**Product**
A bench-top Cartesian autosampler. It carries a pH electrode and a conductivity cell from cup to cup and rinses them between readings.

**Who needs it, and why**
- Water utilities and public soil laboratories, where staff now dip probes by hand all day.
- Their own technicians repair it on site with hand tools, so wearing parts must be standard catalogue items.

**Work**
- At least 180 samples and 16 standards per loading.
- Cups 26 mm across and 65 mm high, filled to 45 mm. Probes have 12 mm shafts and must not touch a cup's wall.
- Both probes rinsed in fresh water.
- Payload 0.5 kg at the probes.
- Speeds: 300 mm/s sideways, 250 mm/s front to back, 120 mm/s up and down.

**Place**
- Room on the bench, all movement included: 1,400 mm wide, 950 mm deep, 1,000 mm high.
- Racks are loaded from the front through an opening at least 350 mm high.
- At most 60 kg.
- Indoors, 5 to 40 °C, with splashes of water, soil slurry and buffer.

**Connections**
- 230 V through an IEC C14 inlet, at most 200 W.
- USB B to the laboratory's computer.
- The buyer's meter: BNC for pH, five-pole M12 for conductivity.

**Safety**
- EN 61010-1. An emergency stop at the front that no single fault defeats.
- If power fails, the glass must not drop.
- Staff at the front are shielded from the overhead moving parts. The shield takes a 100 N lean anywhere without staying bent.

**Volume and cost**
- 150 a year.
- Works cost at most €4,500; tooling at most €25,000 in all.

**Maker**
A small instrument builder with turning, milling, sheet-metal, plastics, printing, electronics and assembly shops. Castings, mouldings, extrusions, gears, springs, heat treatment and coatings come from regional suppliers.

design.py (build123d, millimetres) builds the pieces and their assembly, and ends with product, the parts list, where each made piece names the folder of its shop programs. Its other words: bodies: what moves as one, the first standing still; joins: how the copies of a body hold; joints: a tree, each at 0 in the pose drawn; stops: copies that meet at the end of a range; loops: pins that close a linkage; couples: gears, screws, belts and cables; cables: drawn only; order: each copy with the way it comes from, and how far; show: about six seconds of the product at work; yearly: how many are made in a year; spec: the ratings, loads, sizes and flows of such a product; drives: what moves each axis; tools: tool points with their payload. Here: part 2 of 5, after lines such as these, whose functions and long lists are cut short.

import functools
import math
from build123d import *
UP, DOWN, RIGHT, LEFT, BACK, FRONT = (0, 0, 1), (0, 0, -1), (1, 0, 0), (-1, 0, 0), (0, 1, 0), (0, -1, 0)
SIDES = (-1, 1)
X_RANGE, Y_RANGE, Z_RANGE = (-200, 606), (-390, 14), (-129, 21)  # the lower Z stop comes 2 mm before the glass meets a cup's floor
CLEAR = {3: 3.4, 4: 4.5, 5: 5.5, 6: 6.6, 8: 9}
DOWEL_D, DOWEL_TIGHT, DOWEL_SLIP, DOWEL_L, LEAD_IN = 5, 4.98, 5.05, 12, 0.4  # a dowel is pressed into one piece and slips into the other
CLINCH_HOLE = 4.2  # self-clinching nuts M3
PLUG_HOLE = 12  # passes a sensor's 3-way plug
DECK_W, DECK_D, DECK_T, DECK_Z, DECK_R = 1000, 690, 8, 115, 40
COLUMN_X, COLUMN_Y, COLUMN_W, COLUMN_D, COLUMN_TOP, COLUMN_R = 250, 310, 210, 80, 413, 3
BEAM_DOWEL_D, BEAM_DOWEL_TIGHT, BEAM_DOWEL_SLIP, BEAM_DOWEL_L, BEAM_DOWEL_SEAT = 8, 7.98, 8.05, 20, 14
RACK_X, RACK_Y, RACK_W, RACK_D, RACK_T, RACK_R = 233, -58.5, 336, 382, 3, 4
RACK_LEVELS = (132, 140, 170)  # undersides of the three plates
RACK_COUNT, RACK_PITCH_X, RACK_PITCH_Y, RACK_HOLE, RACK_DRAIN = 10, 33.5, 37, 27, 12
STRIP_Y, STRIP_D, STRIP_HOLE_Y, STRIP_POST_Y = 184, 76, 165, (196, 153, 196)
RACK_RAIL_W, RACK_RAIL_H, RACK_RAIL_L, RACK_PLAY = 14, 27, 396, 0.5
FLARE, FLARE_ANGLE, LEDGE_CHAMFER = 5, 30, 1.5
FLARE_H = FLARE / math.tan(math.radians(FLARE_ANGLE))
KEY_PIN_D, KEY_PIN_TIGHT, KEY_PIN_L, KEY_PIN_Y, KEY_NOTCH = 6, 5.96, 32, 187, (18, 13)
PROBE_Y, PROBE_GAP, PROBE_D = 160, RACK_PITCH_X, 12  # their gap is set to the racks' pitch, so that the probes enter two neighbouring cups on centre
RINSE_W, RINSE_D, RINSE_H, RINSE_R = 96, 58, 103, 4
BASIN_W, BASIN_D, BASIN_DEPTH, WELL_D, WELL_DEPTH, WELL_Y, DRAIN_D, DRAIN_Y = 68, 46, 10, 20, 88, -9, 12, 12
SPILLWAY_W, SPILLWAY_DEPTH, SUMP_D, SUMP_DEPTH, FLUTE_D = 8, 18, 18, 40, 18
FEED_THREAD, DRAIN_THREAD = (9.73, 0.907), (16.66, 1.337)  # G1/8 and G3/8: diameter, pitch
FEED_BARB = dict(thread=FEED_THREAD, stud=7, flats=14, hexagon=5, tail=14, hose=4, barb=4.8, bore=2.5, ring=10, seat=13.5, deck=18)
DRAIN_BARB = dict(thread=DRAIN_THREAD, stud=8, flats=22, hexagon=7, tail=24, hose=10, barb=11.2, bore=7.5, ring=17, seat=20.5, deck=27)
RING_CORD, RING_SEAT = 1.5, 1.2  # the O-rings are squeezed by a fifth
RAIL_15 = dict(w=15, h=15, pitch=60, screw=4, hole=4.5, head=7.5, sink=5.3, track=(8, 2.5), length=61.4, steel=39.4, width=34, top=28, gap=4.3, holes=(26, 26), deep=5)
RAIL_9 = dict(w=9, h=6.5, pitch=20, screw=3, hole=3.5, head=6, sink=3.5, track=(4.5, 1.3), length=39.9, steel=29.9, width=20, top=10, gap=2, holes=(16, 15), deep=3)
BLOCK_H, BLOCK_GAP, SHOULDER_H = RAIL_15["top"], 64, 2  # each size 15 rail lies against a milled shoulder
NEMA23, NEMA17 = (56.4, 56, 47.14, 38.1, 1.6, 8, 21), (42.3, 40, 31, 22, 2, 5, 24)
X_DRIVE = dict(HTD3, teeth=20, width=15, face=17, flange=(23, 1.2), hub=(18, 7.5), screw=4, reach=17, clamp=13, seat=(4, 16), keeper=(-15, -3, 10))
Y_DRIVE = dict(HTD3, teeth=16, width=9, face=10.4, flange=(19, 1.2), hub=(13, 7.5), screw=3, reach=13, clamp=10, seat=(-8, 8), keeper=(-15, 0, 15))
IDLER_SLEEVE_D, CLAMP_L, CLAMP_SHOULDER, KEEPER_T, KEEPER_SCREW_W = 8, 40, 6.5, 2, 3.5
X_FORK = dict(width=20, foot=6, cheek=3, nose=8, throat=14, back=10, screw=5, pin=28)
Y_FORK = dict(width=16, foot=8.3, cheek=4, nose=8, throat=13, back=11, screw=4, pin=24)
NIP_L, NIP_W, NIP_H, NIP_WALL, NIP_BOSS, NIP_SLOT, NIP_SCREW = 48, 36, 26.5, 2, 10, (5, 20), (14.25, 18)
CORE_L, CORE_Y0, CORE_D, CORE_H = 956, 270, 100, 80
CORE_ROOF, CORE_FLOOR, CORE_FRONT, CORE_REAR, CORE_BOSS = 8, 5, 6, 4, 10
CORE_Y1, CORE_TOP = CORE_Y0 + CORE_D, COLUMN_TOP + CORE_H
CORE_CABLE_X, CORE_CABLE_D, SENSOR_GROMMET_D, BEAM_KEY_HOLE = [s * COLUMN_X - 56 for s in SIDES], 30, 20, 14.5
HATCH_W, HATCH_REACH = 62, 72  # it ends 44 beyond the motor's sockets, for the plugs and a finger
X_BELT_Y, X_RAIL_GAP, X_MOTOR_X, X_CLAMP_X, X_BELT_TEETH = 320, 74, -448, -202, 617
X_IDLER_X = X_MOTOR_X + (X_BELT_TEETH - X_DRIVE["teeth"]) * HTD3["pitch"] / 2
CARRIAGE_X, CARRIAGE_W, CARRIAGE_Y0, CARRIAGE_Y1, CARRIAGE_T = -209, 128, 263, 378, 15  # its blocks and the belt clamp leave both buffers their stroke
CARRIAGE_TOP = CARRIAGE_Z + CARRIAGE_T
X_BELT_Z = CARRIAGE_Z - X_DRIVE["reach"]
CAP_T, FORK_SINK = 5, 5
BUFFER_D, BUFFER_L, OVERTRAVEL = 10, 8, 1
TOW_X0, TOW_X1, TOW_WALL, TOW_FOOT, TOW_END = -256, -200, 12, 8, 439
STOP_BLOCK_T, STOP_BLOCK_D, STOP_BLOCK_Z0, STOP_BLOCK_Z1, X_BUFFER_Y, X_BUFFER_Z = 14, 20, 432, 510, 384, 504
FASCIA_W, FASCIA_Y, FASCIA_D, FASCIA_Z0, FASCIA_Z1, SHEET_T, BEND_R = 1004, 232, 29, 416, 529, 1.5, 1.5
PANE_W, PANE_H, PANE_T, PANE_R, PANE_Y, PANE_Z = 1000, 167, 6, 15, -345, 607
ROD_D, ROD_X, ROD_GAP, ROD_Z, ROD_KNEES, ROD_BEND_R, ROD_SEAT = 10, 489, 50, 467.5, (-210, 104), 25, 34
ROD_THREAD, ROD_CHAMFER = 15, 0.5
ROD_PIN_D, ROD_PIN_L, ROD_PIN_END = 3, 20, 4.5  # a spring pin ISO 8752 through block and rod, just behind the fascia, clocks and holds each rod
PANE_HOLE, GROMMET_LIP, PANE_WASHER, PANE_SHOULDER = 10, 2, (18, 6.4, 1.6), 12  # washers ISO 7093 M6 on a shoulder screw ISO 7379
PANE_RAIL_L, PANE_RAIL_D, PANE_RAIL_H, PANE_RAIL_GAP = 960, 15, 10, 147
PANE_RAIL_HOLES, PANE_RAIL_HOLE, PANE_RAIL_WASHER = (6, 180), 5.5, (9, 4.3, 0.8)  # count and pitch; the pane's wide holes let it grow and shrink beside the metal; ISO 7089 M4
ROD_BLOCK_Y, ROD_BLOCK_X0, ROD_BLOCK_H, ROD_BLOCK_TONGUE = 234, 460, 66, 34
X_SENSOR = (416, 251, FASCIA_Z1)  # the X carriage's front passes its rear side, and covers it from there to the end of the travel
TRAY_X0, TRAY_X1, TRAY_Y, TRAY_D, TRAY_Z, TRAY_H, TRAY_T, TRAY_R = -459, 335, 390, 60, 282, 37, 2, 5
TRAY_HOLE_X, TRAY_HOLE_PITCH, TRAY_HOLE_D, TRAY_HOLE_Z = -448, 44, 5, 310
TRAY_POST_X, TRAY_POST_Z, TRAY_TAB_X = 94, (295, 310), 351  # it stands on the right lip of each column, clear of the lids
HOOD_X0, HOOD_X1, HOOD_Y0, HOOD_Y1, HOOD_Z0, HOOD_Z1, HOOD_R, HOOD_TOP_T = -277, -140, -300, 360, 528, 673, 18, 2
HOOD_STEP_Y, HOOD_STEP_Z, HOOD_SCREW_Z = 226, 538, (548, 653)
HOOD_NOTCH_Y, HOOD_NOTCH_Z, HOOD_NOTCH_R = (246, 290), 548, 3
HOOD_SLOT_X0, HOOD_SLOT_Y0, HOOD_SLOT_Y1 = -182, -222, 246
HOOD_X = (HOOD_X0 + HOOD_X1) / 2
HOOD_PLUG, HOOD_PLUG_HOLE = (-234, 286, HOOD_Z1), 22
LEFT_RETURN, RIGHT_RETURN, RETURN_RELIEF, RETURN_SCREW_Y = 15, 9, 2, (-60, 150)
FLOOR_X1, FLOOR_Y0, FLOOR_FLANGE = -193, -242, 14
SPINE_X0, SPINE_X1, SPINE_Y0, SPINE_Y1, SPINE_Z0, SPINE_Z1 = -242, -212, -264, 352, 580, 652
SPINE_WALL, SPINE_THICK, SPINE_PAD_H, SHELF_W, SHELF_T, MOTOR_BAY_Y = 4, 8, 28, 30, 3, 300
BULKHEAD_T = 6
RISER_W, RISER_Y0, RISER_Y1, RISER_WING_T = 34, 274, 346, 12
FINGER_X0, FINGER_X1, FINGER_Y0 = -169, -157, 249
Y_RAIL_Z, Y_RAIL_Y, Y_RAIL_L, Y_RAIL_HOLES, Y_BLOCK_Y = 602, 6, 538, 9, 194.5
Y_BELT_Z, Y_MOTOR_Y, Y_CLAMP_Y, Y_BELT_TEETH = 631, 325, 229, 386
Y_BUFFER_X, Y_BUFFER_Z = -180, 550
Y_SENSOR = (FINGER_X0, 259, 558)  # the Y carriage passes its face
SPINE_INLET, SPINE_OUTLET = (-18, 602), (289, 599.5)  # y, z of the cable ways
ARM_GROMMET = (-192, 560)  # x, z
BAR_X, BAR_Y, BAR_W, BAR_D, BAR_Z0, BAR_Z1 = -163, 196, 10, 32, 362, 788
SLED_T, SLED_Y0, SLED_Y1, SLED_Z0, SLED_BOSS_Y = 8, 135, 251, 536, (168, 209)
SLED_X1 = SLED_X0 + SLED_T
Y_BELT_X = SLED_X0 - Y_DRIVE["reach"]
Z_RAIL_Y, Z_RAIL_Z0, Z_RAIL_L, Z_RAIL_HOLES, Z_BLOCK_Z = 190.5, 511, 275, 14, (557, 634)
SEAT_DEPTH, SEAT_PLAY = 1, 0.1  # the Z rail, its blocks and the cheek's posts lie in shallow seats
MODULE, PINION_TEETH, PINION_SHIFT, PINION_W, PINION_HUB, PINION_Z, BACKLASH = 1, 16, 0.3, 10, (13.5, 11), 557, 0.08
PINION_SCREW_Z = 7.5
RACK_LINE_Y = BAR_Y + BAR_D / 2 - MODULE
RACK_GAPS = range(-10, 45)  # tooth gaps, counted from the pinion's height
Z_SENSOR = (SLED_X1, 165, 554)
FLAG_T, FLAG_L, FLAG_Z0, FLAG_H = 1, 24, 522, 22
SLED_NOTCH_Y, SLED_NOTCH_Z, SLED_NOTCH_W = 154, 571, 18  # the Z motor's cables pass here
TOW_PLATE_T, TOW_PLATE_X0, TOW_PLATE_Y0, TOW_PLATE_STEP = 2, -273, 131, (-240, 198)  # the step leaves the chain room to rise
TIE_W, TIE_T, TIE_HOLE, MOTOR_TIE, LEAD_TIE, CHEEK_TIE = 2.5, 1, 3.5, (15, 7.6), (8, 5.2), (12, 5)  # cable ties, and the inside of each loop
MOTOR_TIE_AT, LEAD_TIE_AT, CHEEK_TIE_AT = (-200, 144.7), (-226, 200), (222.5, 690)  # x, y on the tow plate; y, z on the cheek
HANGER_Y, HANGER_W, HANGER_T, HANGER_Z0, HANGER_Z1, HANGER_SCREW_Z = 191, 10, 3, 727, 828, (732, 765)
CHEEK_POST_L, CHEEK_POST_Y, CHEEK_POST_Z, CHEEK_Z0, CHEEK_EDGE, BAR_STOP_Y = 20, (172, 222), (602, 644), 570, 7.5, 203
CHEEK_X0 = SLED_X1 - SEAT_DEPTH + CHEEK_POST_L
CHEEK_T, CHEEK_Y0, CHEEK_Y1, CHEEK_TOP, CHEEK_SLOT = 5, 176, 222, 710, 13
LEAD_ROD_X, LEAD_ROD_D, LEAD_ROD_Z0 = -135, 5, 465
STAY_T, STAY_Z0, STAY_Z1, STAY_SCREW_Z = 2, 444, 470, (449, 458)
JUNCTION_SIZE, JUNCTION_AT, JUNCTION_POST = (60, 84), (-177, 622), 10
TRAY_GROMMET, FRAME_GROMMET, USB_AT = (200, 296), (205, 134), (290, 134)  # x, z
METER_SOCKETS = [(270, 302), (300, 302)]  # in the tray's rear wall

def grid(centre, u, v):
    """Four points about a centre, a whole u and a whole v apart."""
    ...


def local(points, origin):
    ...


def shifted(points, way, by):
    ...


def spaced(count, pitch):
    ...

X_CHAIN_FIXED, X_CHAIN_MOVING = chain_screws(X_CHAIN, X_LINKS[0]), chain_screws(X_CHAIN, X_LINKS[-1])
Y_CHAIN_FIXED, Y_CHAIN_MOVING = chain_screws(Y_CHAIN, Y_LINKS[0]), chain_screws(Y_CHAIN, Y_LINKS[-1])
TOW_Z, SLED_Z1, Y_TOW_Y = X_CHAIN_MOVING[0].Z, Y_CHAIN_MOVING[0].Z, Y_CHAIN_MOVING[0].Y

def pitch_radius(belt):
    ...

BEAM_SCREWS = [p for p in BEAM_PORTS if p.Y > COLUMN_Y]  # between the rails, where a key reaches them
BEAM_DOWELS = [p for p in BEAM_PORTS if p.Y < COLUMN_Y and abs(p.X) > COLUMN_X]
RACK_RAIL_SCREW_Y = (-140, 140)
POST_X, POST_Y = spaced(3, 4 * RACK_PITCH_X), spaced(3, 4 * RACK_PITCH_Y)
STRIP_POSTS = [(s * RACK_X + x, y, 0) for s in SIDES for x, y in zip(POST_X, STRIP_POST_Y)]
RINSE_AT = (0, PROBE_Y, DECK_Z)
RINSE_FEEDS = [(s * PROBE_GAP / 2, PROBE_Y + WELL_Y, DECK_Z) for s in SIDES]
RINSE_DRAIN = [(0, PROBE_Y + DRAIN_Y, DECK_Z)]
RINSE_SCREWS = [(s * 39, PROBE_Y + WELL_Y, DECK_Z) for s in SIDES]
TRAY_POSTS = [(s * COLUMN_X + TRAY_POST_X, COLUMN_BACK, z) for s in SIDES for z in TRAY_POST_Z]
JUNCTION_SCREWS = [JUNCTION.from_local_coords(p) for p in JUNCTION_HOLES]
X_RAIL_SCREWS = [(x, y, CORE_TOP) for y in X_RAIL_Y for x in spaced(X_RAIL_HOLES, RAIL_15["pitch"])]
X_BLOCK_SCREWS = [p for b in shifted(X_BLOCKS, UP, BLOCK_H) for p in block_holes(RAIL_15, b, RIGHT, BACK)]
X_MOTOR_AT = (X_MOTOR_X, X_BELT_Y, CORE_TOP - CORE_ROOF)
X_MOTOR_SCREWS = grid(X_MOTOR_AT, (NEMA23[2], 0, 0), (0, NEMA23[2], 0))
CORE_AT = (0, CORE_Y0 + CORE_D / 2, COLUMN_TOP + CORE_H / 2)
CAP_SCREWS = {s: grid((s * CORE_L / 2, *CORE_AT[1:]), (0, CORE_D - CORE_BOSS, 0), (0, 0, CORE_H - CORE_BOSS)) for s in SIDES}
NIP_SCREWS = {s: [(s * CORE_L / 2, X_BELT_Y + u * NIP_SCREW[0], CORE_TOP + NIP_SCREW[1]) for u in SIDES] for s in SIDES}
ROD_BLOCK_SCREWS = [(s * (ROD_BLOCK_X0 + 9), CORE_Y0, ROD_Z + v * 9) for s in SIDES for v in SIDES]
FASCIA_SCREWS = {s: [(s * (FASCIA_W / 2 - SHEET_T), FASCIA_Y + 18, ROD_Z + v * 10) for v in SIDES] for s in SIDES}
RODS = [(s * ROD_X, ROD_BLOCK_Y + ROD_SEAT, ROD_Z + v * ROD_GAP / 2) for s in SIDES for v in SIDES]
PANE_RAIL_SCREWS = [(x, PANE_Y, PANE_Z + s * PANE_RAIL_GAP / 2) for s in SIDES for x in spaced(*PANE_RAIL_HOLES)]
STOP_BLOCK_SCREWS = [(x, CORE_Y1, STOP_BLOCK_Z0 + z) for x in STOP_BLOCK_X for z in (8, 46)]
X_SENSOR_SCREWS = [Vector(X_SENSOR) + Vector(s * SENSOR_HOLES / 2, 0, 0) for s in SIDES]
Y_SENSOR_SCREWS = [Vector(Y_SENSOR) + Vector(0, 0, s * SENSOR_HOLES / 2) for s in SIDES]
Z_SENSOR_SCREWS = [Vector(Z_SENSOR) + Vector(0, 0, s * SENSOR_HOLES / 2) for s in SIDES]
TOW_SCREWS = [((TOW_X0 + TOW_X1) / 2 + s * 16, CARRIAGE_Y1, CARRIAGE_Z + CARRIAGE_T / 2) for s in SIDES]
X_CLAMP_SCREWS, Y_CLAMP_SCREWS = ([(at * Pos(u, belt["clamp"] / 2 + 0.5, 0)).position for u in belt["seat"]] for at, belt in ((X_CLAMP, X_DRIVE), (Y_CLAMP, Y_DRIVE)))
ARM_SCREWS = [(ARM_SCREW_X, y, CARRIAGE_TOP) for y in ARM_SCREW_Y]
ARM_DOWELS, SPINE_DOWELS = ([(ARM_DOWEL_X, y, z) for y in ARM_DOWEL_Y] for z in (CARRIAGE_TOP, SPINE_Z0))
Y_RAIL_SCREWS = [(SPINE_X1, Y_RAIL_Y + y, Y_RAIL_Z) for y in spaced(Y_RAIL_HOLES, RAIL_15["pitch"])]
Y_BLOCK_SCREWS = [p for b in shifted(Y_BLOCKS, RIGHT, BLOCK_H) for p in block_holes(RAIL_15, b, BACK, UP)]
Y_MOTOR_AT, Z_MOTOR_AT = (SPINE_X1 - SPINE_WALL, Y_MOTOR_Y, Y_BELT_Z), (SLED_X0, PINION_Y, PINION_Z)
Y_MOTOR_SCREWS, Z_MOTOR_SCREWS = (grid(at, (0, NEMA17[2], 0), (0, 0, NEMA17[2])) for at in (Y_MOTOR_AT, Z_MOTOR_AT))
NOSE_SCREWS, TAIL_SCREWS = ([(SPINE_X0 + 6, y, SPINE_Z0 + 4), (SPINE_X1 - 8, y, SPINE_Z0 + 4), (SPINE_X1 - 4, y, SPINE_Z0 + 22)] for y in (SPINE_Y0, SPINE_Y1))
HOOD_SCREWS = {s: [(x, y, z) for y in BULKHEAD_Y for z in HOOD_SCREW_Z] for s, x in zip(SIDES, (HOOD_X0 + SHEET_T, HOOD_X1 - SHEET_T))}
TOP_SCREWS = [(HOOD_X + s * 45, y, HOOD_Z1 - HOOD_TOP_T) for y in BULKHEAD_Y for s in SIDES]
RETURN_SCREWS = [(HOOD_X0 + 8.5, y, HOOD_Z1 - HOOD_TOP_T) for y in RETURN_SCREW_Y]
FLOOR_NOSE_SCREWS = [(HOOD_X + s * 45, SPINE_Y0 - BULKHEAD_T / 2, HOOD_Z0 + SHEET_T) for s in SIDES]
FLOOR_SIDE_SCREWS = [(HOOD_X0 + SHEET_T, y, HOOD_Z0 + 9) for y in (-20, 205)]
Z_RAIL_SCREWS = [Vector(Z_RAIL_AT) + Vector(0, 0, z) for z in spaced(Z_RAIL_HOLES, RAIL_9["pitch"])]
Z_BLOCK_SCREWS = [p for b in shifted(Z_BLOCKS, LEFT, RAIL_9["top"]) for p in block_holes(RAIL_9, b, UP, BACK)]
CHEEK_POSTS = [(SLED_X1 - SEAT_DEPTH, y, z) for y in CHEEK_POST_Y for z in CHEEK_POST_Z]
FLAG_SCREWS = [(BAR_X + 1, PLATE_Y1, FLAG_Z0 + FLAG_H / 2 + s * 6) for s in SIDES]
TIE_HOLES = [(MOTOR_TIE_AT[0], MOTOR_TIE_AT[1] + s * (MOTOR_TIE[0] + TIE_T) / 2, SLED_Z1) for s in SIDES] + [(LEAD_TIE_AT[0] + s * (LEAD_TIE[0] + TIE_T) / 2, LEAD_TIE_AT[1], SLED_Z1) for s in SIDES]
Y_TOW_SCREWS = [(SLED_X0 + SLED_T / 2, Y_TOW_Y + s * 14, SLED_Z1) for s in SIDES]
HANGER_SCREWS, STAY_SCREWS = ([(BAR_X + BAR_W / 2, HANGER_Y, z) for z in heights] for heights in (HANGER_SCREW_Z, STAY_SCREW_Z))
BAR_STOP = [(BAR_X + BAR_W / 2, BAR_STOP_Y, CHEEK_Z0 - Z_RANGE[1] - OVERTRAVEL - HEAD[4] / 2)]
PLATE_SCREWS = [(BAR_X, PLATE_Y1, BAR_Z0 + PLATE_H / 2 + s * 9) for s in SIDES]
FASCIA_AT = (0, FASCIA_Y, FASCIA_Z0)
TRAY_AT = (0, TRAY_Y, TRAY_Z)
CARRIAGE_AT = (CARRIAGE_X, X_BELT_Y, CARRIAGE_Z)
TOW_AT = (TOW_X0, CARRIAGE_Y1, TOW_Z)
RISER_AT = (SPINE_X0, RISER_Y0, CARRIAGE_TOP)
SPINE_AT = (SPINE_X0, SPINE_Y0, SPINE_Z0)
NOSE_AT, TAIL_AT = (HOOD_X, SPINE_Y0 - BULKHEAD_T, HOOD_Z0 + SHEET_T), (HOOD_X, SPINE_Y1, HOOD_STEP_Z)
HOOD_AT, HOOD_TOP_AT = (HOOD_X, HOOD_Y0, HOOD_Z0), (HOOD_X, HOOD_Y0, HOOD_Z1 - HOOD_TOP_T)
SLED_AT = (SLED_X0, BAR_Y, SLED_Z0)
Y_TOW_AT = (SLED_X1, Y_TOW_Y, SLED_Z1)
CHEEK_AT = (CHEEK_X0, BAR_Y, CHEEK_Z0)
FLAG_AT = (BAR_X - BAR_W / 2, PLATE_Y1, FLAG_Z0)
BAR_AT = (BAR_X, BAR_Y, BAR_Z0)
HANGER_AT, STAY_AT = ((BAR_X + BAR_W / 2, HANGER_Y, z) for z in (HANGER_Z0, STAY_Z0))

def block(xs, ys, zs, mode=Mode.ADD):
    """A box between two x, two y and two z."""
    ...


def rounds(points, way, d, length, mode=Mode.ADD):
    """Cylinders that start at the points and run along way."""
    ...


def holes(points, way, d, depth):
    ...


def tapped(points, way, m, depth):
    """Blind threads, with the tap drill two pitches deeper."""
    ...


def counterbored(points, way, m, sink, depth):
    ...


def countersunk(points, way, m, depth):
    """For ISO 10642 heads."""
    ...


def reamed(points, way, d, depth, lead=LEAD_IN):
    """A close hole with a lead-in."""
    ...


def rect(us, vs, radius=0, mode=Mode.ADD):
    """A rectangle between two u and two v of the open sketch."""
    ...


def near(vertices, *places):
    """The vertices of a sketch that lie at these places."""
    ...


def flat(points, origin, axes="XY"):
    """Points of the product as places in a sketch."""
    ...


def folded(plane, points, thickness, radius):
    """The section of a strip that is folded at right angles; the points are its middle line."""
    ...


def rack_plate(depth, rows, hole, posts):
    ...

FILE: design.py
def make_rack_floor():
    """The notch passes the key pin: the wrong way round, the rack stands on the pin."""
    width, depth = KEY_NOTCH
    with BuildPart() as floor:
        add(rack_plate(RACK_D, spaced(RACK_COUNT, RACK_PITCH_Y), RACK_DRAIN, [(x, y) for x in POST_X for y in POST_Y]))
        with BuildSketch():
            with Locations((0, RACK_D / 2)):
                RectangleRounded(width, 2 * depth, RACK_R)
        extrude(amount=RACK_T, mode=Mode.SUBTRACT)
    return floor.part


def make_standards_plate():
    return rack_plate(STRIP_D, [STRIP_HOLE_Y - STRIP_Y], RACK_HOLE, local(STRIP_POSTS[len(POST_X):], (RACK_X, STRIP_Y, 0)))


def make_standards_floor():
    return rack_plate(STRIP_D, [STRIP_HOLE_Y - STRIP_Y], RACK_DRAIN, local(STRIP_POSTS[len(POST_X):], (RACK_X, STRIP_Y, 0)))


def rebate(z=RACK_LEVELS[0] - DECK_Z):
    with BuildSketch(Plane.XY.offset(z)) as plan:
        rect((-2 * RACK_RAIL_W, 0), (-RACK_D / 2 - RACK_PLAY, RACK_D / 2 + RACK_PLAY), RACK_R - 1.5)
    return plan.sketch


def ledge_edge():
    """The foot of the chamfer along the ledge."""
    with BuildSketch(Plane.XY.offset(RACK_LEVELS[0] - DECK_Z - LEDGE_CHAMFER)) as plan:
        rect((-2 * RACK_RAIL_W, -RACK_RAIL_W / 2), (FLARE - RACK_D / 2, RACK_D / 2 - FLARE), RACK_R - 1.5)
    return plan.sketch


def make_rack_rail():
    """The rack drops into the rebates of two rails; their flared walls lead it home from 5 mm aside."""
    with BuildPart() as rail:
        block((-RACK_RAIL_W / 2, RACK_RAIL_W / 2), (-RACK_RAIL_L / 2, RACK_RAIL_L / 2), (0, RACK_RAIL_H))
        extrude(rebate(), amount=RACK_RAIL_H, mode=Mode.SUBTRACT)
        extrude(rebate(RACK_RAIL_H - FLARE_H), amount=FLARE_H + 1, taper=-FLARE_ANGLE, mode=Mode.SUBTRACT)
        extrude(ledge_edge(), amount=LEDGE_CHAMFER + 1, taper=-45, mode=Mode.SUBTRACT)
        tapped([(0, y, 0) for y in RACK_RAIL_SCREW_Y], UP, 4, 10)
    return rail.part


def basin():
    with BuildSketch(Plane.XY.offset(RINSE_H)) as plan:
        RectangleRounded(BASIN_W, BASIN_D, 6)
    return plan.sketch


def spillway(side):
    """From a well to the sump."""
    with BuildSketch(Plane.XY.offset(RINSE_H)) as plan:
        SlotCenterPoint((side * PROBE_GAP / 4, (WELL_Y + DRAIN_Y) / 2), (0, DRAIN_Y), SPILLWAY_W)
    return plan.sketch


def make_rinse_block():
    """Two wells are fed from below. Each spills over its own weir and falls into the sump, so that nothing runs back."""
    idle = RACK_X + spaced(RACK_COUNT, RACK_PITCH_X)[0] - PROBE_GAP
    with BuildPart() as rinse:
        with BuildSketch():
            RectangleRounded(RINSE_W, RINSE_D, RINSE_R)
            with Locations(*[(s * idle, STRIP_HOLE_Y - PROBE_Y) for s in SIDES]):  # one probe passes here while the other is in the nearest standard
                Circle(FLUTE_D / 2, mode=Mode.SUBTRACT)
        extrude(amount=RINSE_H)
        extrude(basin(), amount=-BASIN_DEPTH, mode=Mode.SUBTRACT)
        feeds, drain = local(RINSE_FEEDS, RINSE_AT), local(RINSE_DRAIN, RINSE_AT)
        holes(shifted(feeds, UP, RINSE_H), DOWN, WELL_D, WELL_DEPTH)
        holes(shifted(drain, UP, RINSE_H), DOWN, SUMP_D, SUMP_DEPTH)
        for s in SIDES:
            extrude(spillway(s), amount=-SPILLWAY_DEPTH, mode=Mode.SUBTRACT)
        holes(feeds, UP, 8.8, RINSE_H)
        holes(feeds, UP, FEED_THREAD[0], 10)
        holes(drain, UP, DRAIN_D, RINSE_H)
        holes(drain, UP, 15.3, 16)
        holes(drain, UP, DRAIN_THREAD[0], 12)
        holes(feeds, UP, FEED_BARB["seat"], RING_SEAT)
        holes(drain, UP, DRAIN_BARB["seat"], RING_SEAT)
        tapped(local(RINSE_SCREWS, RINSE_AT), UP, 4, 10)
    return rinse.part


# ---------------------------------------------------------------- beam

def core_section(stock=0):
    """A box profile, thick where the rails lie; stock is what is milled off their seat and its two shoulders."""
    d, h, seat = CORE_D / 2, CORE_H / 2, (X_RAIL_GAP + RAIL_15["w"]) / 2 - stock
    with BuildSketch() as section:
        rect((-d, d), (-h, h + SHOULDER_H))
        rect((-seat, seat), (h + stock, 2 * h), mode=Mode.SUBTRACT)
        rect((CORE_FRONT - d, d - CORE_REAR), (CORE_FLOOR - h, h - CORE_ROOF), mode=Mode.SUBTRACT)
        with GridLocations(CORE_D - CORE_BOSS, CORE_H - CORE_BOSS, 2, 2):
            Rectangle(CORE_BOSS, CORE_BOSS)
        fillet([v for v in section.vertices() if abs(v.X) < d - 0.1 and v.Y < h - 0.1], 0.8)
        fillet(section.vertices().group_by(Axis.Y)[0], 1)
    return section.sketch


def rail_seat():
    with BuildSketch(Plane.XY.offset(CORE_H / 2)) as plan:
        RectangleRounded(CORE_L + 24, X_RAIL_GAP + RAIL_15["w"], 10)
    return plan.sketch


def dowel_slot():
    """Lets the right column stand a little nearer or further."""
    with BuildSketch(Plane.XY.offset(-CORE_H / 2)) as plan:
        with Locations(*flat(BEAM_DOWELS[1:], CORE_AT)):
            SlotOverall(BEAM_DOWEL_D + 4, BEAM_DOWEL_SLIP)
    return plan.sketch


def motor_hatch():
    """The X motor goes into the core from below, and is plugged in there."""
    y = X_BELT_Y - CORE_AT[1]
    with BuildSketch(Plane.XY.offset(-CORE_H / 2)) as plan:
        rect((-CORE_L / 2 - 10, X_MOTOR_X + HATCH_REACH), (y - HATCH_W / 2, y + HATCH_W / 2), 6)
    return plan.sketch


def fork_groove():
    """The idler's fork slides in it."""
    y, half = X_BELT_Y - CORE_AT[1], X_FORK["width"] / 2 + 0.1
    with BuildSketch(Plane.XY.offset(CORE_H / 2)) as plan:
        rect((X_IDLER_X - 22, CORE_L / 2 + 10), (y - half, y + half), 6)
    return plan.sketch


def make_beam_core():
    h, end = CORE_H / 2, CORE_L / 2
    motor = local([X_MOTOR_AT], CORE_AT)[0]
    with BuildPart() as core:
        extrude(Plane.YZ * core_section(), amount=end, both=True)
        holes(local(X_RAIL_SCREWS, CORE_AT), DOWN, 4, CORE_BOSS)
        holes(local(BEAM_SCREWS, CORE_AT), UP, CLEAR[8], CORE_FLOOR)
        holes(local(shifted(BEAM_SCREWS, UP, CORE_H), CORE_AT), DOWN, BEAM_KEY_HOLE, CORE_ROOF)  # the beam screws go in through these
        reamed(local(BEAM_DOWELS[:1], CORE_AT), UP, BEAM_DOWEL_SLIP, CORE_FLOOR)
        extrude(dowel_slot(), amount=CORE_FLOOR, mode=Mode.SUBTRACT)
        holes([motor], UP, NEMA23[3] + 0.1, CORE_ROOF)
        holes(local(X_MOTOR_SCREWS, CORE_AT), UP, 5, CORE_ROOF)
        extrude(motor_hatch(), amount=CORE_FLOOR, mode=Mode.SUBTRACT)
        extrude(fork_groove(), amount=-FORK_SINK, mode=Mode.SUBTRACT)
        holes([(x, COLUMN_Y - CORE_AT[1], -h) for x in CORE_CABLE_X], UP, CORE_CABLE_D, CORE_FLOOR)
        holes([(X_SENSOR[0], -CORE_D / 2, 0)], BACK, SENSOR_GROMMET_D, CORE_FRONT)
        holes(local(ROD_BLOCK_SCREWS, CORE_AT), BACK, 5, CORE_FRONT)
        holes(local(STOP_BLOCK_SCREWS, CORE_AT), FRONT, 4, CORE_REAR)
        for s in SIDES:
            tapped(local(CAP_SCREWS[s], CORE_AT), (-s, 0, 0), 4, 9)
    return core.part


def make_end_cap():
    """Closes the core; its ear carries a nip guard, and the right one's takes the belt's tension screw."""
    with BuildPart() as cap:
        with BuildSketch(Plane.YZ):
            RectangleRounded(CORE_D, CORE_H, 1)
            rect((-NIP_W / 2, NIP_W / 2), (0, CORE_H / 2 + NIP_H), 2)
            with Locations((0, X_BELT_Z - CORE_AT[2])):
                Circle(CLEAR[5] / 2, mode=Mode.SUBTRACT)
        extrude(amount=CAP_T)
        countersunk(grid((CAP_T, 0, 0), (0, CORE_D - CORE_BOSS, 0), (0, 0, CORE_H - CORE_BOSS)), LEFT, 4, CAP_T)
        holes(local(NIP_SCREWS[1], (CORE_L / 2, *CORE_AT[1:])), RIGHT, CLEAR[3], CAP_T)
    return cap.part


def make_nip_guard():
    """Shuts in a wheel of the X belt, which passes two slots. Its origin is on the core, at the end cap."""
    w, (slot_w, slot_h) = NIP_W / 2, NIP_SLOT
    with BuildPart() as guard:
        with BuildSketch() as outline:
            rect((-NIP_L, 0), (-w, w))
            fillet(outline.vertices().group_by(Axis.X)[0], 2 * NIP_WALL)
        extrude(amount=NIP_H)
        with BuildSketch():
            with GridLocations(0, 2 * (pitch_radius(X_DRIVE) - X_DRIVE["land"]), 1, 2):
                rect((-NIP_L, -NIP_L / 2), (-slot_w / 2, slot_w / 2))
        extrude(amount=slot_h, mode=Mode.SUBTRACT)
        with BuildSketch():
            rect((NIP_WALL - NIP_L, -NIP_BOSS), (NIP_WALL - w, w - NIP_WALL), NIP_WALL)
            Rectangle(4 * NIP_BOSS, X_FORK["width"] + 1)
        extrude(amount=NIP_H - NIP_WALL, mode=Mode.SUBTRACT)
        holes(local(NIP_SCREWS[1], (CORE_L / 2, X_BELT_Y, CORE_TOP)), LEFT, 2.3, NIP_BOSS)
    return guard.part


def make_rod_block():
    """Holds two guard rods and one end of the fascia. Its origin is on the core's front face, between the rods."""
    depth, at = CORE_Y0 - ROD_BLOCK_Y, (ROD_X, CORE_Y0, ROD_Z)
    inner, outer = CORE_L / 2 + 1 - ROD_X, FASCIA_W / 2 - SHEET_T - ROD_X
    with BuildPart() as holder:
        with BuildSketch(Plane.XZ) as outline:
            rect((inner, outer), (-ROD_BLOCK_H / 2, ROD_BLOCK_H / 2), 2)
            rect((ROD_BLOCK_X0 - ROD_X, 0), (-ROD_BLOCK_TONGUE / 2, ROD_BLOCK_TONGUE / 2), 2)
            fillet(near(outline.vertices(), *[(inner, s * ROD_BLOCK_TONGUE / 2) for s in SIDES]), 7)
        extrude(amount=depth)
        seats = [(0, -depth, s * ROD_GAP / 2) for s in SIDES]
        reamed(seats, BACK, ROD_D + 0.1, ROD_SEAT)
        holes(seats, BACK, CLEAR[5], depth)  # lets the air out, and a drift in
        holes([(outer, ROD_SEAT - ROD_PIN_END - depth, s * ROD_GAP / 2) for s in SIDES], LEFT, ROD_PIN_D, outer - inner)
        counterbored(local(shifted(ROD_BLOCK_SCREWS[2:], FRONT, depth), at), BACK, 5, 7, depth)
        tapped(local(FASCIA_SCREWS[1], at), LEFT, 4, 8)
    return holder.part


def make_fascia():
    w, h, t, r = FASCIA_W / 2, FASCIA_Z1 - FASCIA_Z0, SHEET_T, BEND_R + SHEET_T
    with BuildPart() as fascia:
        extrude(folded(Plane.YZ, [(FASCIA_D, t / 2), (t / 2, t / 2), (t / 2, h - t / 2), (FASCIA_D, h - t / 2)], t, BEND_R), amount=w - r - 1, both=True)
        ends = folded(Plane.XY.offset(r + 1), [(t / 2 - w, FASCIA_D), (t / 2 - w, t / 2), (w - t / 2, t / 2), (w - t / 2, FASCIA_D)], t, BEND_R)
        extrude(ends, amount=h - 2 * r - 2, dir=UP)
        holes([(p[0], 0, p[2] - FASCIA_Z0) for p in RODS], BACK, ROD_D + 1, t)
        for s in SIDES:
            holes(local(FASCIA_SCREWS[s], FASCIA_AT), (s, 0, 0), 5.5, t)
        holes(local(X_SENSOR_SCREWS, FASCIA_AT), DOWN, CLEAR[3], t)
        holes(local([X_SENSOR], FASCIA_AT), DOWN, PLUG_HOLE, t)
    return fascia.part


def make_guard_pane():
    with BuildPart() as pane:
        with BuildSketch(Plane.XZ):
            RectangleRounded(PANE_W, PANE_H, PANE_R)
            with GridLocations(2 * ROD_X, ROD_GAP, 2, 2):
                Circle(PANE_HOLE / 2, mode=Mode.SUBTRACT)  # it floats in grommets on shoulder screws, between wide washers
            with Locations(*flat(PANE_RAIL_SCREWS, (0, PANE_Y, PANE_Z), "XZ")):
                Circle(PANE_RAIL_HOLE / 2, mode=Mode.SUBTRACT)
        extrude(amount=-PANE_T)
    return pane.part


def make_pane_rail():
    """Keeps a long edge of the pane from bowing back to the arm. Its origin is on the pane's front face."""
    with BuildPart() as rail:
        block((-PANE_RAIL_L / 2, PANE_RAIL_L / 2), (-PANE_RAIL_D, 0), (-PANE_RAIL_H / 2, PANE_RAIL_H / 2))
        fillet(rail.edges().group_by(Axis.Y)[0], 2)
        tapped([(x, 0, 0) for x in spaced(*PANE_RAIL_HOLES)], FRONT, 4, 10)
    return rail.part


def guard_rod_path():
    """From the seat in the rod block to the pane, as (y, z)."""
    y0, rise = RODS[0][1], PANE_Z - ROD_Z
    return [(0, 0), (ROD_KNEES[1] - y0, 0), (ROD_KNEES[0] - y0, rise), (PANE_Y + (PANE_T + PANE_SHOULDER) / 2 - y0, rise)]


def make_guard_rod():
    path = guard_rod_path()
    with BuildPart() as rod:
        with BuildLine(Plane.YZ):
            FilletPolyline(*path, radius=ROD_BEND_R)
        with BuildSketch(Plane.XZ):
            Circle(ROD_D / 2)
        sweep()
        chamfer(rod.edges().filter_by(GeomType.CIRCLE).group_by(Axis.Y)[0] + rod.edges().filter_by(GeomType.CIRCLE).group_by(Axis.Y)[-1], ROD_CHAMFER)
        holes([(-ROD_D, -ROD_PIN_END, 0)], RIGHT, ROD_PIN_D, 2 * ROD_D)
        tapped([(0, *path[-1])], BACK, 5, ROD_THREAD)
    return rod.part


def make_chain_tray():
    t = TRAY_T
    with BuildPart() as tray:
        section = folded(Plane.YZ.offset(TRAY_X0), [(t / 2, TRAY_H), (t / 2, t / 2), (TRAY_D - t / 2, t / 2), (TRAY_D - t / 2, TRAY_H)], t, t)
        extrude(section, amount=TRAY_X1 - TRAY_X0, dir=RIGHT)
        fillet(tray.edges().filter_by(Axis.Y).group_by(Axis.X)[0].group_by(Axis.Z)[-1], TRAY_R)
        block((TRAY_X1, TRAY_TAB_X), (0, t), (3 * t, TRAY_H))  # for the right posts
        ties = [TRAY_HOLE_X + k * TRAY_HOLE_PITCH for k in range(14)]
        holes([(x, 0, TRAY_HOLE_Z - TRAY_Z) for x in ties if all(abs(x - p[0]) > 12 for p in TRAY_POSTS)], BACK, TRAY_HOLE_D, TRAY_D)
        screws = [(p[0], 0, p[2] - TRAY_Z) for p in TRAY_POSTS]
        holes(screws, BACK, CLEAR[4], t)
        holes(shifted(screws[:2], BACK, TRAY_D), FRONT, 9, t)  # for the key
        holes([(x, TRAY_D, z - TRAY_Z) for x, z in METER_SOCKETS], FRONT, 12.2, t)
        holes(local(X_CHAIN_FIXED, TRAY_AT), DOWN, CLEAR[4], t)
        with BuildSketch(Plane.XZ):  # the cables leave toward the controller
            with Locations((TRAY_GROMMET[0], TRAY_H / 2 + 1)):
                SlotOverall(64, 24)
        extrude(amount=-t, mode=Mode.SUBTRACT)
    return tray.part


def make_stop_block():
    """Carries an X buffer behind the core. Its origin is on the core's rear face."""
    h, step = STOP_BLOCK_Z1 - STOP_BLOCK_Z0, CARRIAGE_Y1 - CORE_Y1
    with BuildPart() as stop:
        with BuildSketch(Plane.YZ) as outline:
            rect((0, STOP_BLOCK_D), (0, h))
            rect((-10, step), (CORE_TOP - STOP_BLOCK_Z0, h + 10), 4.5, Mode.SUBTRACT)
        extrude(amount=STOP_BLOCK_T / 2, both=True)
        holes([(-STOP_BLOCK_T / 2, X_BUFFER_Y - CORE_Y1, X_BUFFER_Z - STOP_BLOCK_Z0)], RIGHT, 4, STOP_BLOCK_T)
        counterbored([(0, STOP_BLOCK_D, p[2] - STOP_BLOCK_Z0) for p in STOP_BLOCK_SCREWS[:2]], FRONT, 4, 4.5, STOP_BLOCK_D)
    return stop.part


# ---------------------------------------------------------------- belt drives

def idler_width(belt):
    return belt["face"] + 3


def fork(belt, sizes):
    """Its origin is the idler's middle; the tension screw draws it toward +x."""
    gap, w = idler_width(belt) / 2 + 0.05, sizes["width"] / 2
    low, high, end = -gap - sizes["foot"] + 0.05, gap + sizes["cheek"] - 0.05, sizes["throat"] + sizes["back"]
    with BuildPart() as part:
        with BuildSketch(Plane.XZ):
            rect((-sizes["nose"], end), (low, high), 1)
            rect((-2 * sizes["nose"], sizes["throat"] + 1), (-gap, gap), 3.5, Mode.SUBTRACT)
        extrude(amount=w, both=True)
        reamed([(0, 0, high)], DOWN, DOWEL_TIGHT, high - low)
        holes([(end, 0, 0)], LEFT, sizes["screw"], sizes["back"])
    return part.part


def make_x_fork():
    return fork(X_DRIVE, X_FORK)


def make_y_fork():
    return fork(Y_DRIVE, Y_FORK)


def clamp_grooves(belt):
    """Their places along the clamp, and the heights of their open and their round end."""
    height = belt["reach"] + belt["width"] / 2 + 1
    return spaced(CLAMP_L // belt["pitch"], belt["pitch"]), -height, belt["width"] + 1 - height


def belt_clamp(belt):
    """Grooved for six teeth of each end of the belt; the shoulder keeps the keeper from crushing it."""
    (places, mouth, end), (groove_w, groove_d) = clamp_grooves(belt), belt["groove"]
    with BuildPart() as clamp:
        block((-CLAMP_L / 2, CLAMP_L / 2), (0, belt["clamp"]), (mouth, 0))
        block((-CLAMP_L / 2, CLAMP_L / 2), (-belt["land"] - belt["back"], 0), (-CLAMP_SHOULDER, 0))
        with BuildSketch(Plane.XZ):
            with Locations(*[(u, mouth) for u in places]):
                SlotCenterToCenter(2 * (end - mouth), groove_w, rotation=90)
        extrude(amount=-groove_d, mode=Mode.SUBTRACT)
        tapped([(u, belt["clamp"] / 2 + 0.5, 0) for u in belt["seat"]], DOWN, 4, 8)
        tapped([(u, -belt["land"] - belt["back"], -KEEPER_SCREW_W) for u in belt["keeper"]], BACK, 3, 7.5)
    return clamp.part


def belt_keeper(belt):
    with BuildPart() as keeper:
        with BuildSketch(Plane.XZ):
            rect((-CLAMP_L / 2, CLAMP_L / 2), (-belt["reach"] - belt["width"] / 2 - 1, -0.2), 1)
            with Locations(*[(u, -KEEPER_SCREW_W) for u in belt["keeper"]]):
                Circle(1.65, mode=Mode.SUBTRACT)
        extrude(amount=KEEPER_T)
    return keeper.part


def make_x_belt_clamp():
    return belt_clamp(X_DRIVE)


def make_y_belt_clamp():
    return belt_clamp(Y_DRIVE)


def make_x_belt_keeper():
    return belt_keeper(X_DRIVE)


def make_y_belt_keeper():
    return belt_keeper(Y_DRIVE)


# ---------------------------------------------------------------- X carriage and arm

def make_x_carriage():
    at, top = CARRIAGE_AT, CARRIAGE_T
    with BuildPart() as carriage:
        with BuildSketch():
            rect((-CARRIAGE_W / 2, CARRIAGE_W / 2), (CARRIAGE_Y0 - at[1], CARRIAGE_Y1 - at[1]), 4)
        extrude(amount=top)
        counterbored(local(shifted(X_BLOCK_SCREWS, UP, top), at), DOWN, 4, 7, top)
        counterbored(local(shifted(X_CLAMP_SCREWS, UP, top), at), DOWN, 4, 5, top)
        holes(local(ARM_SCREWS, at), DOWN, 6, top)
        reamed(local(ARM_DOWELS, at), DOWN, DOWEL_SLIP, 8)
        tapped(local(TOW_SCREWS, at), FRONT, 5, 10)
    return carriage.part


def make_tow_arm():
    """Pulls the X chain, and meets the buffers."""
    with BuildPart() as arm:
        with BuildSketch(Plane.YZ) as outline:
            rect((0, TOW_WALL), (0, CARRIAGE_TOP - TOW_Z))
            rect((0, TOW_END - CARRIAGE_Y1), (0, TOW_FOOT))
            fillet(near(outline.vertices(), (TOW_WALL, TOW_FOOT)), 9)
        extrude(amount=TOW_X1 - TOW_X0)
        holes(local(TOW_SCREWS, TOW_AT), BACK, CLEAR[5], TOW_WALL)
        holes(local(X_CHAIN_MOVING, TOW_AT), UP, CLEAR[4], TOW_FOOT)
    return arm.part


def make_riser():
    """Lifts the spine over the Z motor's way; its wing carries a buffer. The finger carries the Y sensor."""
    h, w, finger = SPINE_Z0 - CARRIAGE_TOP, RISER_W, (FINGER_X0 - SPINE_X0, FINGER_X1 - SPINE_X0)
    with BuildPart() as riser:
        with BuildSketch() as outline:
            rect((0, w), (0, RISER_Y1 - RISER_Y0), 2)
            rect((0, finger[1]), (0, RISER_WING_T), 2)
            rect(finger, (FINGER_Y0 - RISER_Y0, RISER_WING_T), 2)
            fillet(near(outline.vertices(), (w, RISER_WING_T), (finger[0], 0)), 6)
        extrude(amount=h)
        holes(local(ARM_SCREWS, RISER_AT), UP, CLEAR[6], h)
        reamed(local(SPINE_DOWELS, RISER_AT), DOWN, DOWEL_TIGHT, h)
        reamed(local(ARM_DOWELS, RISER_AT), UP, DOWEL_TIGHT, h)
        holes(local(Y_SENSOR_SCREWS, RISER_AT), RIGHT, 3, FINGER_X1 - FINGER_X0)
        holes(local([Y_SENSOR], RISER_AT), RIGHT, PLUG_HOLE, FINGER_X1 - FINGER_X0)
        holes(local([(Y_BUFFER_X, RISER_Y0, Y_BUFFER_Z)], RISER_AT), BACK, 4, RISER_WING_T)
    return riser.part


def spine_section(stock=0):
    """A box profile with a pad and a shoulder for the rail and a shelf for the Y chain; stock is what is milled off the rail's side."""
    w, h = SPINE_X1 - SPINE_X0, SPINE_Z1 - SPINE_Z0
    with BuildSketch() as section:
        rect((0, w + stock), (0, h))
        rect((SPINE_WALL, w - SPINE_WALL), (SPINE_THICK, h - SPINE_WALL), mode=Mode.SUBTRACT)
        rect((w - SPINE_THICK, w), (0, SPINE_PAD_H))
        rect((w, w + SHOULDER_H), (0, Y_RAIL_Z - RAIL_15["w"] / 2 - SPINE_Z0 + stock))
        rect((-SHELF_W, 0), (0, SHELF_T))
        fillet([v for v in section.vertices() if v.X < w - 0.1], 0.5)
    return section.sketch


def spine_seat():
    with BuildSketch(Plane.YZ.offset(SPINE_X1 - SPINE_X0)) as seat:
        rect((-12, SPINE_Y1 - SPINE_Y0 + 12), (Y_RAIL_Z - RAIL_15["w"] / 2 - SPINE_Z0, SPINE_Z1 - SPINE_Z0 + 4), 10)
    return seat.sketch


def spine_window():
    """The carriage's cables pass the left wall."""
    with BuildSketch(Plane.YZ) as window:
        with Locations((SPINE_INLET[0] - SPINE_Y0, SPINE_INLET[1] - SPINE_Z0)):
            SlotOverall(56, 24)
    return window.sketch


def motor_bay():
    """Open at the top, where the Y motor's two plugs go in."""
    with BuildSketch(Plane.YZ) as bay:
        rect((MOTOR_BAY_Y - SPINE_Y0, SPINE_Y1 - SPINE_Y0 + 10), (SPINE_PAD_H + 0.5, SPINE_Z1 - SPINE_Z0 + 10), 7)
    return bay.sketch

def make_spine():
    w, h, at = SPINE_X1 - SPINE_X0, SPINE_Z1 - SPINE_Z0, SPINE_AT
    with BuildPart() as spine:
        extrude(Plane.XZ * spine_section(), amount=SPINE_Y0 - SPINE_Y1)
        extrude(motor_bay(), amount=w - SPINE_WALL, mode=Mode.SUBTRACT)
        extrude(spine_window(), amount=SPINE_WALL, mode=Mode.SUBTRACT)
        holes(local(Y_RAIL_SCREWS, at), LEFT, 4, SPINE_THICK)
        holes(local([Y_MOTOR_AT], at), RIGHT, NEMA17[3] + 0.1, SPINE_WALL)
        holes(local(Y_MOTOR_SCREWS, at), RIGHT, CLEAR[3], SPINE_WALL)
        holes(local([(SPINE_X1 + SHOULDER_H, *SPINE_OUTLET)], at), LEFT, 20, SPINE_THICK + SHOULDER_H)
        feet = local(shifted(ARM_SCREWS, UP, SPINE_Z0 - CARRIAGE_TOP), at)
        holes(feet, UP, CLEAR[6], SPINE_THICK)
        holes(shifted(feet[:1], UP, h), DOWN, 11, SPINE_WALL)  # the arm's front screw goes in through this
        reamed(local(SPINE_DOWELS, at), UP, DOWEL_SLIP, 7)
        countersunk(local(shifted(Y_CHAIN_FIXED, DOWN, SHELF_T), at), UP, 3, SHELF_T)
        tapped(local(NOSE_SCREWS, at), BACK, 4, 8)
        tapped(local(TAIL_SCREWS, at), FRONT, 4, 8)
    return spine.part


def bulkhead(at, screws, windows):
    """A plate across the hood, screwed to one end of the spine."""
    w, h = (HOOD_X1 - HOOD_X0) / 2 - SHEET_T, HOOD_Z1 - HOOD_TOP_T - at[2]
    with BuildPart() as plate:
        with BuildSketch(Plane.XZ):
            rect((-w, w), (0, h), 2)
            with Locations(*flat(screws, at, "XZ")):
                Circle(CLEAR[4] / 2, mode=Mode.SUBTRACT)
            for x, z, d in windows:
                with Locations((x - at[0], z - at[2])):
                    Circle(d / 2, mode=Mode.SUBTRACT)
        extrude(amount=-BULKHEAD_T)
        for s in SIDES:
            tapped([(s * w, BULKHEAD_T / 2, z - at[2]) for z in HOOD_SCREW_Z], (-s, 0, 0), 3, 8)
        tapped([(x - at[0], BULKHEAD_T / 2, h) for x, _, _ in TOP_SCREWS[:2]], DOWN, 3, 8)
    return plate.part


def make_nose_bulkhead():
    with BuildPart() as plate:
        add(bulkhead(NOSE_AT, NOSE_SCREWS, [(Y_BELT_X, Y_BELT_Z, CLEAR[4]), (-174, 590, 42), (-235, 556, 34)]))
        holes(local([(Y_BUFFER_X, NOSE_AT[1], Y_BUFFER_Z)], NOSE_AT), BACK, 4, BULKHEAD_T)
        tapped(local(FLOOR_NOSE_SCREWS, NOSE_AT), UP, 3, 8)
    return plate.part


def make_tail_bulkhead():
    with BuildPart() as plate:
        add(bulkhead(TAIL_AT, TAIL_SCREWS, [(*ARM_GROMMET, 30)]))
        holes(local(shifted(JUNCTION_SCREWS, BACK, JUNCTION_POST), TAIL_AT), BACK, 3, BULKHEAD_T)
    return plate.part


def make_hood_skirt():
    """Returns along three edges keep its walls straight."""
    t, at, r = SHEET_T, HOOD_AT, BEND_R + SHEET_T
    w, length, h = (HOOD_X1 - HOOD_X0 - t) / 2, HOOD_Y1 - HOOD_Y0, HOOD_Z1 - HOOD_TOP_T - HOOD_Z0
    between = (SPINE_Y0 + BULKHEAD_T, SPINE_Y1 - BULKHEAD_T)
    returns = [(-1, 1, LEFT_RETURN, between), (1, 1, RIGHT_RETURN, between), (1, -1, RIGHT_RETURN, (FLOOR_Y0 + 4, HOOD_STEP_Y - 4))]  # wall, edge, width, ends
    with BuildPart() as skirt:
        extrude(folded(Plane.XY, [(-w, length), (-w, t / 2), (w, t / 2), (w, length)], t, HOOD_R - t), amount=h, dir=UP)
        block((-w - t, w + t), (HOOD_STEP_Y - HOOD_Y0, length), (0, HOOD_STEP_Z - HOOD_Z0), Mode.SUBTRACT)  # over the beam
        with BuildSketch(Plane.YZ):  # over the fascia and its sensor
            rect([y - HOOD_Y0 for y in HOOD_NOTCH_Y], (0, HOOD_NOTCH_Z - HOOD_Z0), HOOD_NOTCH_R)
        extrude(amount=w + t, both=True, mode=Mode.SUBTRACT)
        for s, up, width, (y0, y1) in returns:
            edge = h * (up > 0)
            block((s * (w - t), s * (w + t)), (y0 - HOOD_Y0 - RETURN_RELIEF, y1 - HOOD_Y0 + RETURN_RELIEF), (edge, edge - up * (r + t)), Mode.SUBTRACT)
            path = [(s * w, edge - up * (r + 2 * t)), (s * w, edge - up * t / 2), (s * (w + t / 2 - width), edge - up * t / 2)]
            extrude(folded(Plane.XZ.offset(HOOD_Y0 - y0), path, t, BEND_R), amount=y1 - y0, dir=BACK)
        for s in SIDES:
            holes(local(HOOD_SCREWS[s], at), (s, 0, 0), 3.8, t)
        holes(local(FLOOR_SIDE_SCREWS, at), LEFT, 3.8, t)
        holes(local(RETURN_SCREWS, at), DOWN, CLINCH_HOLE, t)
    return skirt.part


def hood_plan(inset, length):
    w = (HOOD_X1 - HOOD_X0) / 2 - inset
    with BuildSketch() as plan:
        rect((-w, w), (inset, length))
        fillet(plan.vertices().group_by(Axis.Y)[0], HOOD_R - inset)
    return plan.sketch


def make_hood_top():
    """Its slot is open to the right, so that it slides off to the left with the Z bar and its leads in place."""
    with BuildPart() as top:
        with BuildSketch():
            add(hood_plan(0, HOOD_Y1 - HOOD_Y0))
            rect((HOOD_SLOT_X0 - HOOD_X, HOOD_X1 - HOOD_X + 10), (HOOD_SLOT_Y0 - HOOD_Y0, HOOD_SLOT_Y1 - HOOD_Y0), 3, Mode.SUBTRACT)
            for points, d in ((TOP_SCREWS + RETURN_SCREWS, 3.8), ([HOOD_PLUG], HOOD_PLUG_HOLE)):
                with Locations(*flat(points, HOOD_TOP_AT)):
                    Circle(d / 2, mode=Mode.SUBTRACT)
        extrude(amount=HOOD_TOP_T)
    return top.part


def make_hood_floor():
    """Keeps grease and dust off the samples; the Z bar passes to its right."""
    t, at = SHEET_T, HOOD_AT
    left, front, length = HOOD_X0 + t - HOOD_X, FLOOR_Y0 - HOOD_Y0, HOOD_STEP_Y - HOOD_Y0
    with BuildPart() as floor:
        with BuildSketch():
            add(hood_plan(2 * t + BEND_R + 1, length))
            rect((FLOOR_X1 - HOOD_X, HOOD_X1 - HOOD_X + 10), (front, length + 10), 3, Mode.SUBTRACT)
        extrude(amount=t)
        with BuildSketch(Plane.XZ.offset(-front)) as flange:
            rect((left, left + 10), (0, t))
            rect((left, left + t), (0, FLOOR_FLANGE + t))
            fillet(near(flange.vertices(), (left, 0)), BEND_R + t)
            fillet(near(flange.vertices(), (left + t, t)), BEND_R)
        extrude(amount=front - length)
        holes(local(FLOOR_NOSE_SCREWS, at), DOWN, 3.8, t)
        holes(local(FLOOR_SIDE_SCREWS, at), RIGHT, CLINCH_HOLE, t)
    return floor.part


# ---------------------------------------------------------------- Y carriage and Z bar

def block_seat():
    """Lines up the two Z blocks."""
    half = (RAIL_9["width"] + SEAT_PLAY) / 2
    with BuildSketch(Plane.YZ.offset(SLED_T)) as seat:
        rect((Z_RAIL_Y - BAR_Y - half, Z_RAIL_Y - BAR_Y + half), (-8, SLED_Z1 - SLED_Z0 + 8), 6)
    return seat.sketch


def make_y_carriage():
    """The cables cross its shoulders, on both sides of the boss that carries the tow plate."""
    at, shoulder, boss = SLED_AT, SPINE_Z1 - SLED_Z0, [y - BAR_Y for y in SLED_BOSS_Y]
    with BuildPart() as plate:
        with BuildSketch(Plane.YZ) as outline:
            rect((SLED_Y0 - BAR_Y, SLED_Y1 - BAR_Y), (0, shoulder), 6)
            rect(boss, (0, SLED_Z1 - SLED_Z0), 2)
            fillet(near(outline.vertices(), *[(y, shoulder) for y in boss]), 6)
            with Locations((SLED_Y0 - BAR_Y, SLED_NOTCH_Z - SLED_Z0)):
                SlotOverall(2 * (SLED_NOTCH_Y - SLED_Y0), SLED_NOTCH_W, mode=Mode.SUBTRACT)
        extrude(amount=SLED_T)
        extrude(block_seat(), amount=-SEAT_DEPTH, mode=Mode.SUBTRACT)
        counterbored(local(shifted(Y_BLOCK_SCREWS + Y_CLAMP_SCREWS, RIGHT, SLED_T), at), LEFT, 4, 4.2, SLED_T)
        counterbored(local(shifted(Z_MOTOR_SCREWS, RIGHT, SLED_T), at), LEFT, 3, 3.5, SLED_T)
        counterbored(local(shifted(Z_BLOCK_SCREWS, LEFT, SLED_T - SEAT_DEPTH), at), RIGHT, 3, 3.5, SLED_T)
        holes(local([Z_MOTOR_AT], at), RIGHT, NEMA17[3] + 0.1, SLED_T)
        holes(local(CHEEK_POSTS, at), RIGHT, 8.5, SEAT_DEPTH)
        holes(local(CHEEK_POSTS, at), LEFT, 4, SLED_T)
        holes(local(Z_SENSOR_SCREWS, at), LEFT, 3, SLED_T)
        holes(local([Z_SENSOR], at), LEFT, PLUG_HOLE, SLED_T)
        tapped(local(Y_TOW_SCREWS, at), DOWN, 3, 7.5)
    return plate.part


def make_y_tow_plate():
    """Reaches over the spine to the Y chain; the chain's cables are tied up under it."""
    with BuildPart() as plate:
        with BuildSketch():
            for x, y in ((TOW_PLATE_X0, TOW_PLATE_STEP[1]), (TOW_PLATE_STEP[0], SLED_BOSS_Y[1])):
                rect((x - SLED_X1, 0), (TOW_PLATE_Y0 - Y_TOW_Y, y - Y_TOW_Y), 4)
            for points, d in ((Y_TOW_SCREWS + Y_CHAIN_MOVING, CLEAR[3]), (TIE_HOLES, TIE_HOLE)):
                with Locations(*flat(points, Y_TOW_AT)):
                    Circle(d / 2, mode=Mode.SUBTRACT)
        extrude(amount=TOW_PLATE_T)
    return plate.part


def make_cheek():
    """Stands up through the hood as a fork for the hanger, and holds the probes' leads. The slot's floor is the lower stop, its own lower edge the upper one."""
    at = CHEEK_AT
    floor, top = HANGER_Z0 + Z_RANGE[0] - OVERTRAVEL - at[2], CHEEK_TOP - at[2]
    with BuildPart() as cheek:
        with BuildSketch(Plane.YZ):
            rect([y - BAR_Y + s * CHEEK_EDGE for s, y in zip(SIDES, CHEEK_POST_Y)], (0, CHEEK_POST_Z[1] + CHEEK_EDGE - at[2]), 2)
            rect((CHEEK_Y0 - BAR_Y, CHEEK_Y1 - BAR_Y), (0, top), 2)
            rect([HANGER_Y - BAR_Y + s * CHEEK_SLOT / 2 for s in SIDES], (floor, 2 * top), 1, Mode.SUBTRACT)
        extrude(amount=CHEEK_T)
        countersunk(local(shifted(CHEEK_POSTS, RIGHT, CHEEK_POST_L + CHEEK_T), at), LEFT, 4, CHEEK_T)
        holes(local([(CHEEK_X0, CHEEK_TIE_AT[0] - (CHEEK_TIE[0] + TIE_T) / 2, CHEEK_TIE_AT[1])], at), RIGHT, TIE_HOLE, CHEEK_T)
    return cheek.part


def z_rail_seat():
    half = (RAIL_9["w"] + SEAT_PLAY) / 2
    with BuildSketch(Plane.YZ.offset(-BAR_W / 2)) as seat:
        rect((Z_RAIL_Y - BAR_Y - half, Z_RAIL_Y - BAR_Y + half), (Z_RAIL_Z0 - BAR_Z0 - 4, BAR_Z1 - BAR_Z0 + 5), 3.5)
    return seat.sketch


def make_z_bar():
    """A rack of module 1 is cut in its rear edge; only the pinion touches it, for the bar runs on a rail in its left face."""
    at, line, pitch, lean = BAR_AT, RACK_LINE_Y - BAR_Y, math.pi * MODULE, math.tan(math.radians(20))
    half = pitch / 4 + BACKLASH / 2
    with BuildPart() as bar:
        with BuildSketch():
            Rectangle(BAR_W, BAR_D)
        extrude(amount=BAR_Z1 - BAR_Z0)
        extrude(z_rail_seat(), amount=SEAT_DEPTH, mode=Mode.SUBTRACT)
        with BuildSketch(Plane.YZ):
            with Locations(*[(line, PINION_Z - BAR_Z0 + k * pitch) for k in RACK_GAPS]):
                Polygon(*[(u, s * (half + u * lean)) for s, u in ((-1, -1.25 * MODULE), (-1, 1.2 * MODULE), (1, 1.2 * MODULE), (1, -1.25 * MODULE))], align=None)
        extrude(amount=BAR_W, both=True, mode=Mode.SUBTRACT)
        tapped(local(Z_RAIL_SCREWS, at), RIGHT, 3, 6.5)
        holes(local(HANGER_SCREWS + STAY_SCREWS, at), LEFT, 3, BAR_W)
        holes(local(BAR_STOP, at), LEFT, 4, BAR_W)
        tapped(local(PLATE_SCREWS, at), BACK, 4, 12)
        tapped(local(FLAG_SCREWS, at), BACK, 3, 6.5)
    return bar.part


def make_z_flag():
    """Covers the Z sensor over the top 11 mm of the stroke."""
    t = FLAG_T
    with BuildPart() as flag:
        extrude(folded(Plane.XY, [(BAR_W, -t / 2), (t / 2, -t / 2), (t / 2, -FLAG_L)], t, t), amount=FLAG_H, dir=UP)
        holes(local(FLAG_SCREWS, FLAG_AT), FRONT, CLEAR[3], t)
    return flag.part


def make_pinion():
    """Its origin is the hub's end; a tooth points along x."""
    pitch_r, angle = MODULE * PINION_TEETH / 2, math.radians(20)
    base_r, tip_r, root_r = pitch_r * math.cos(angle), pitch_r + MODULE * (1 + PINION_SHIFT), pitch_r - MODULE * (1.25 - PINION_SHIFT)
    involute = lambda r: math.tan(math.acos(base_r / r)) - math.acos(base_r / r)
    half = (math.pi * MODULE / 2 + 2 * PINION_SHIFT * MODULE * math.tan(angle) - BACKLASH) / (2 * pitch_r) + involute(pitch_r)
    radii = [base_r + (tip_r - base_r) * k / 4 for k in range(5)]
    flank = [(r * math.cos(half - involute(r)), r * math.sin(half - involute(r))) for r in radii]
    root = ((root_r - 0.2) * math.cos(half), (root_r - 0.2) * math.sin(half))
    with BuildSketch() as tooth:
        with BuildLine():
            for s in SIDES:
                Line((root[0], s * root[1]), (flank[0][0], s * flank[0][1]))
                Spline(*[(u, s * v) for u, v in flank])
            ThreePointArc(flank[-1], (tip_r, 0), (flank[-1][0], -flank[-1][1]))
            Line(root, (root[0], -root[1]))
        make_face()
    with BuildPart() as pinion:
        rounds([(0, 0, 0)], UP, *PINION_HUB)
        with BuildSketch(Plane.XY.offset(PINION_HUB[1])):
            Circle(root_r)
            with PolarLocations(0, PINION_TEETH):
                add(tooth.sketch)
        extrude(amount=PINION_W)
        reamed([(0, 0, 0)], UP, NEMA17[5], PINION_HUB[1] + PINION_W)
        holes([(0, 0, PINION_SCREW_Z)], RIGHT, 3, PINION_HUB[0])
    return pinion.part


def rod_bracket(at, top, t, screws, eye):
    """A strip that is screwed to the Z bar and folded out to the lead rod."""
    h, reach = top - at[2], LEAD_ROD_X - at[0]
    with BuildPart() as bracket:
        extrude(folded(Plane.XZ, [(t / 2, 0), (t / 2, h - t / 2), (reach + 5, h - t / 2)], t, t + 1), amount=HANGER_W / 2, both=True)
        holes(local(screws, at), RIGHT, CLEAR[3], t)
        holes([(reach, 0, h)], DOWN, eye, t)
    return bracket.part


def make_hanger():
    """Carries the lead rod over the hood's edge."""
    return rod_bracket(HANGER_AT, HANGER_Z1, HANGER_T, HANGER_SCREWS, CLEAR[3])


def make_lead_stay():
    """Steadies the rod's lower end."""
    return rod_bracket(STAY_AT, STAY_Z1, STAY_T, STAY_SCREWS, LEAD_ROD_D + 0.3)


def make_lead_rod():
    length = HANGER_Z1 - HANGER_T - LEAD_ROD_Z0
    with BuildPart() as rod:
        rounds([(0, 0, 0)], UP, LEAD_ROD_D, length)
        tapped([(0, 0, length)], DOWN, 3, 7)
    return rod.part
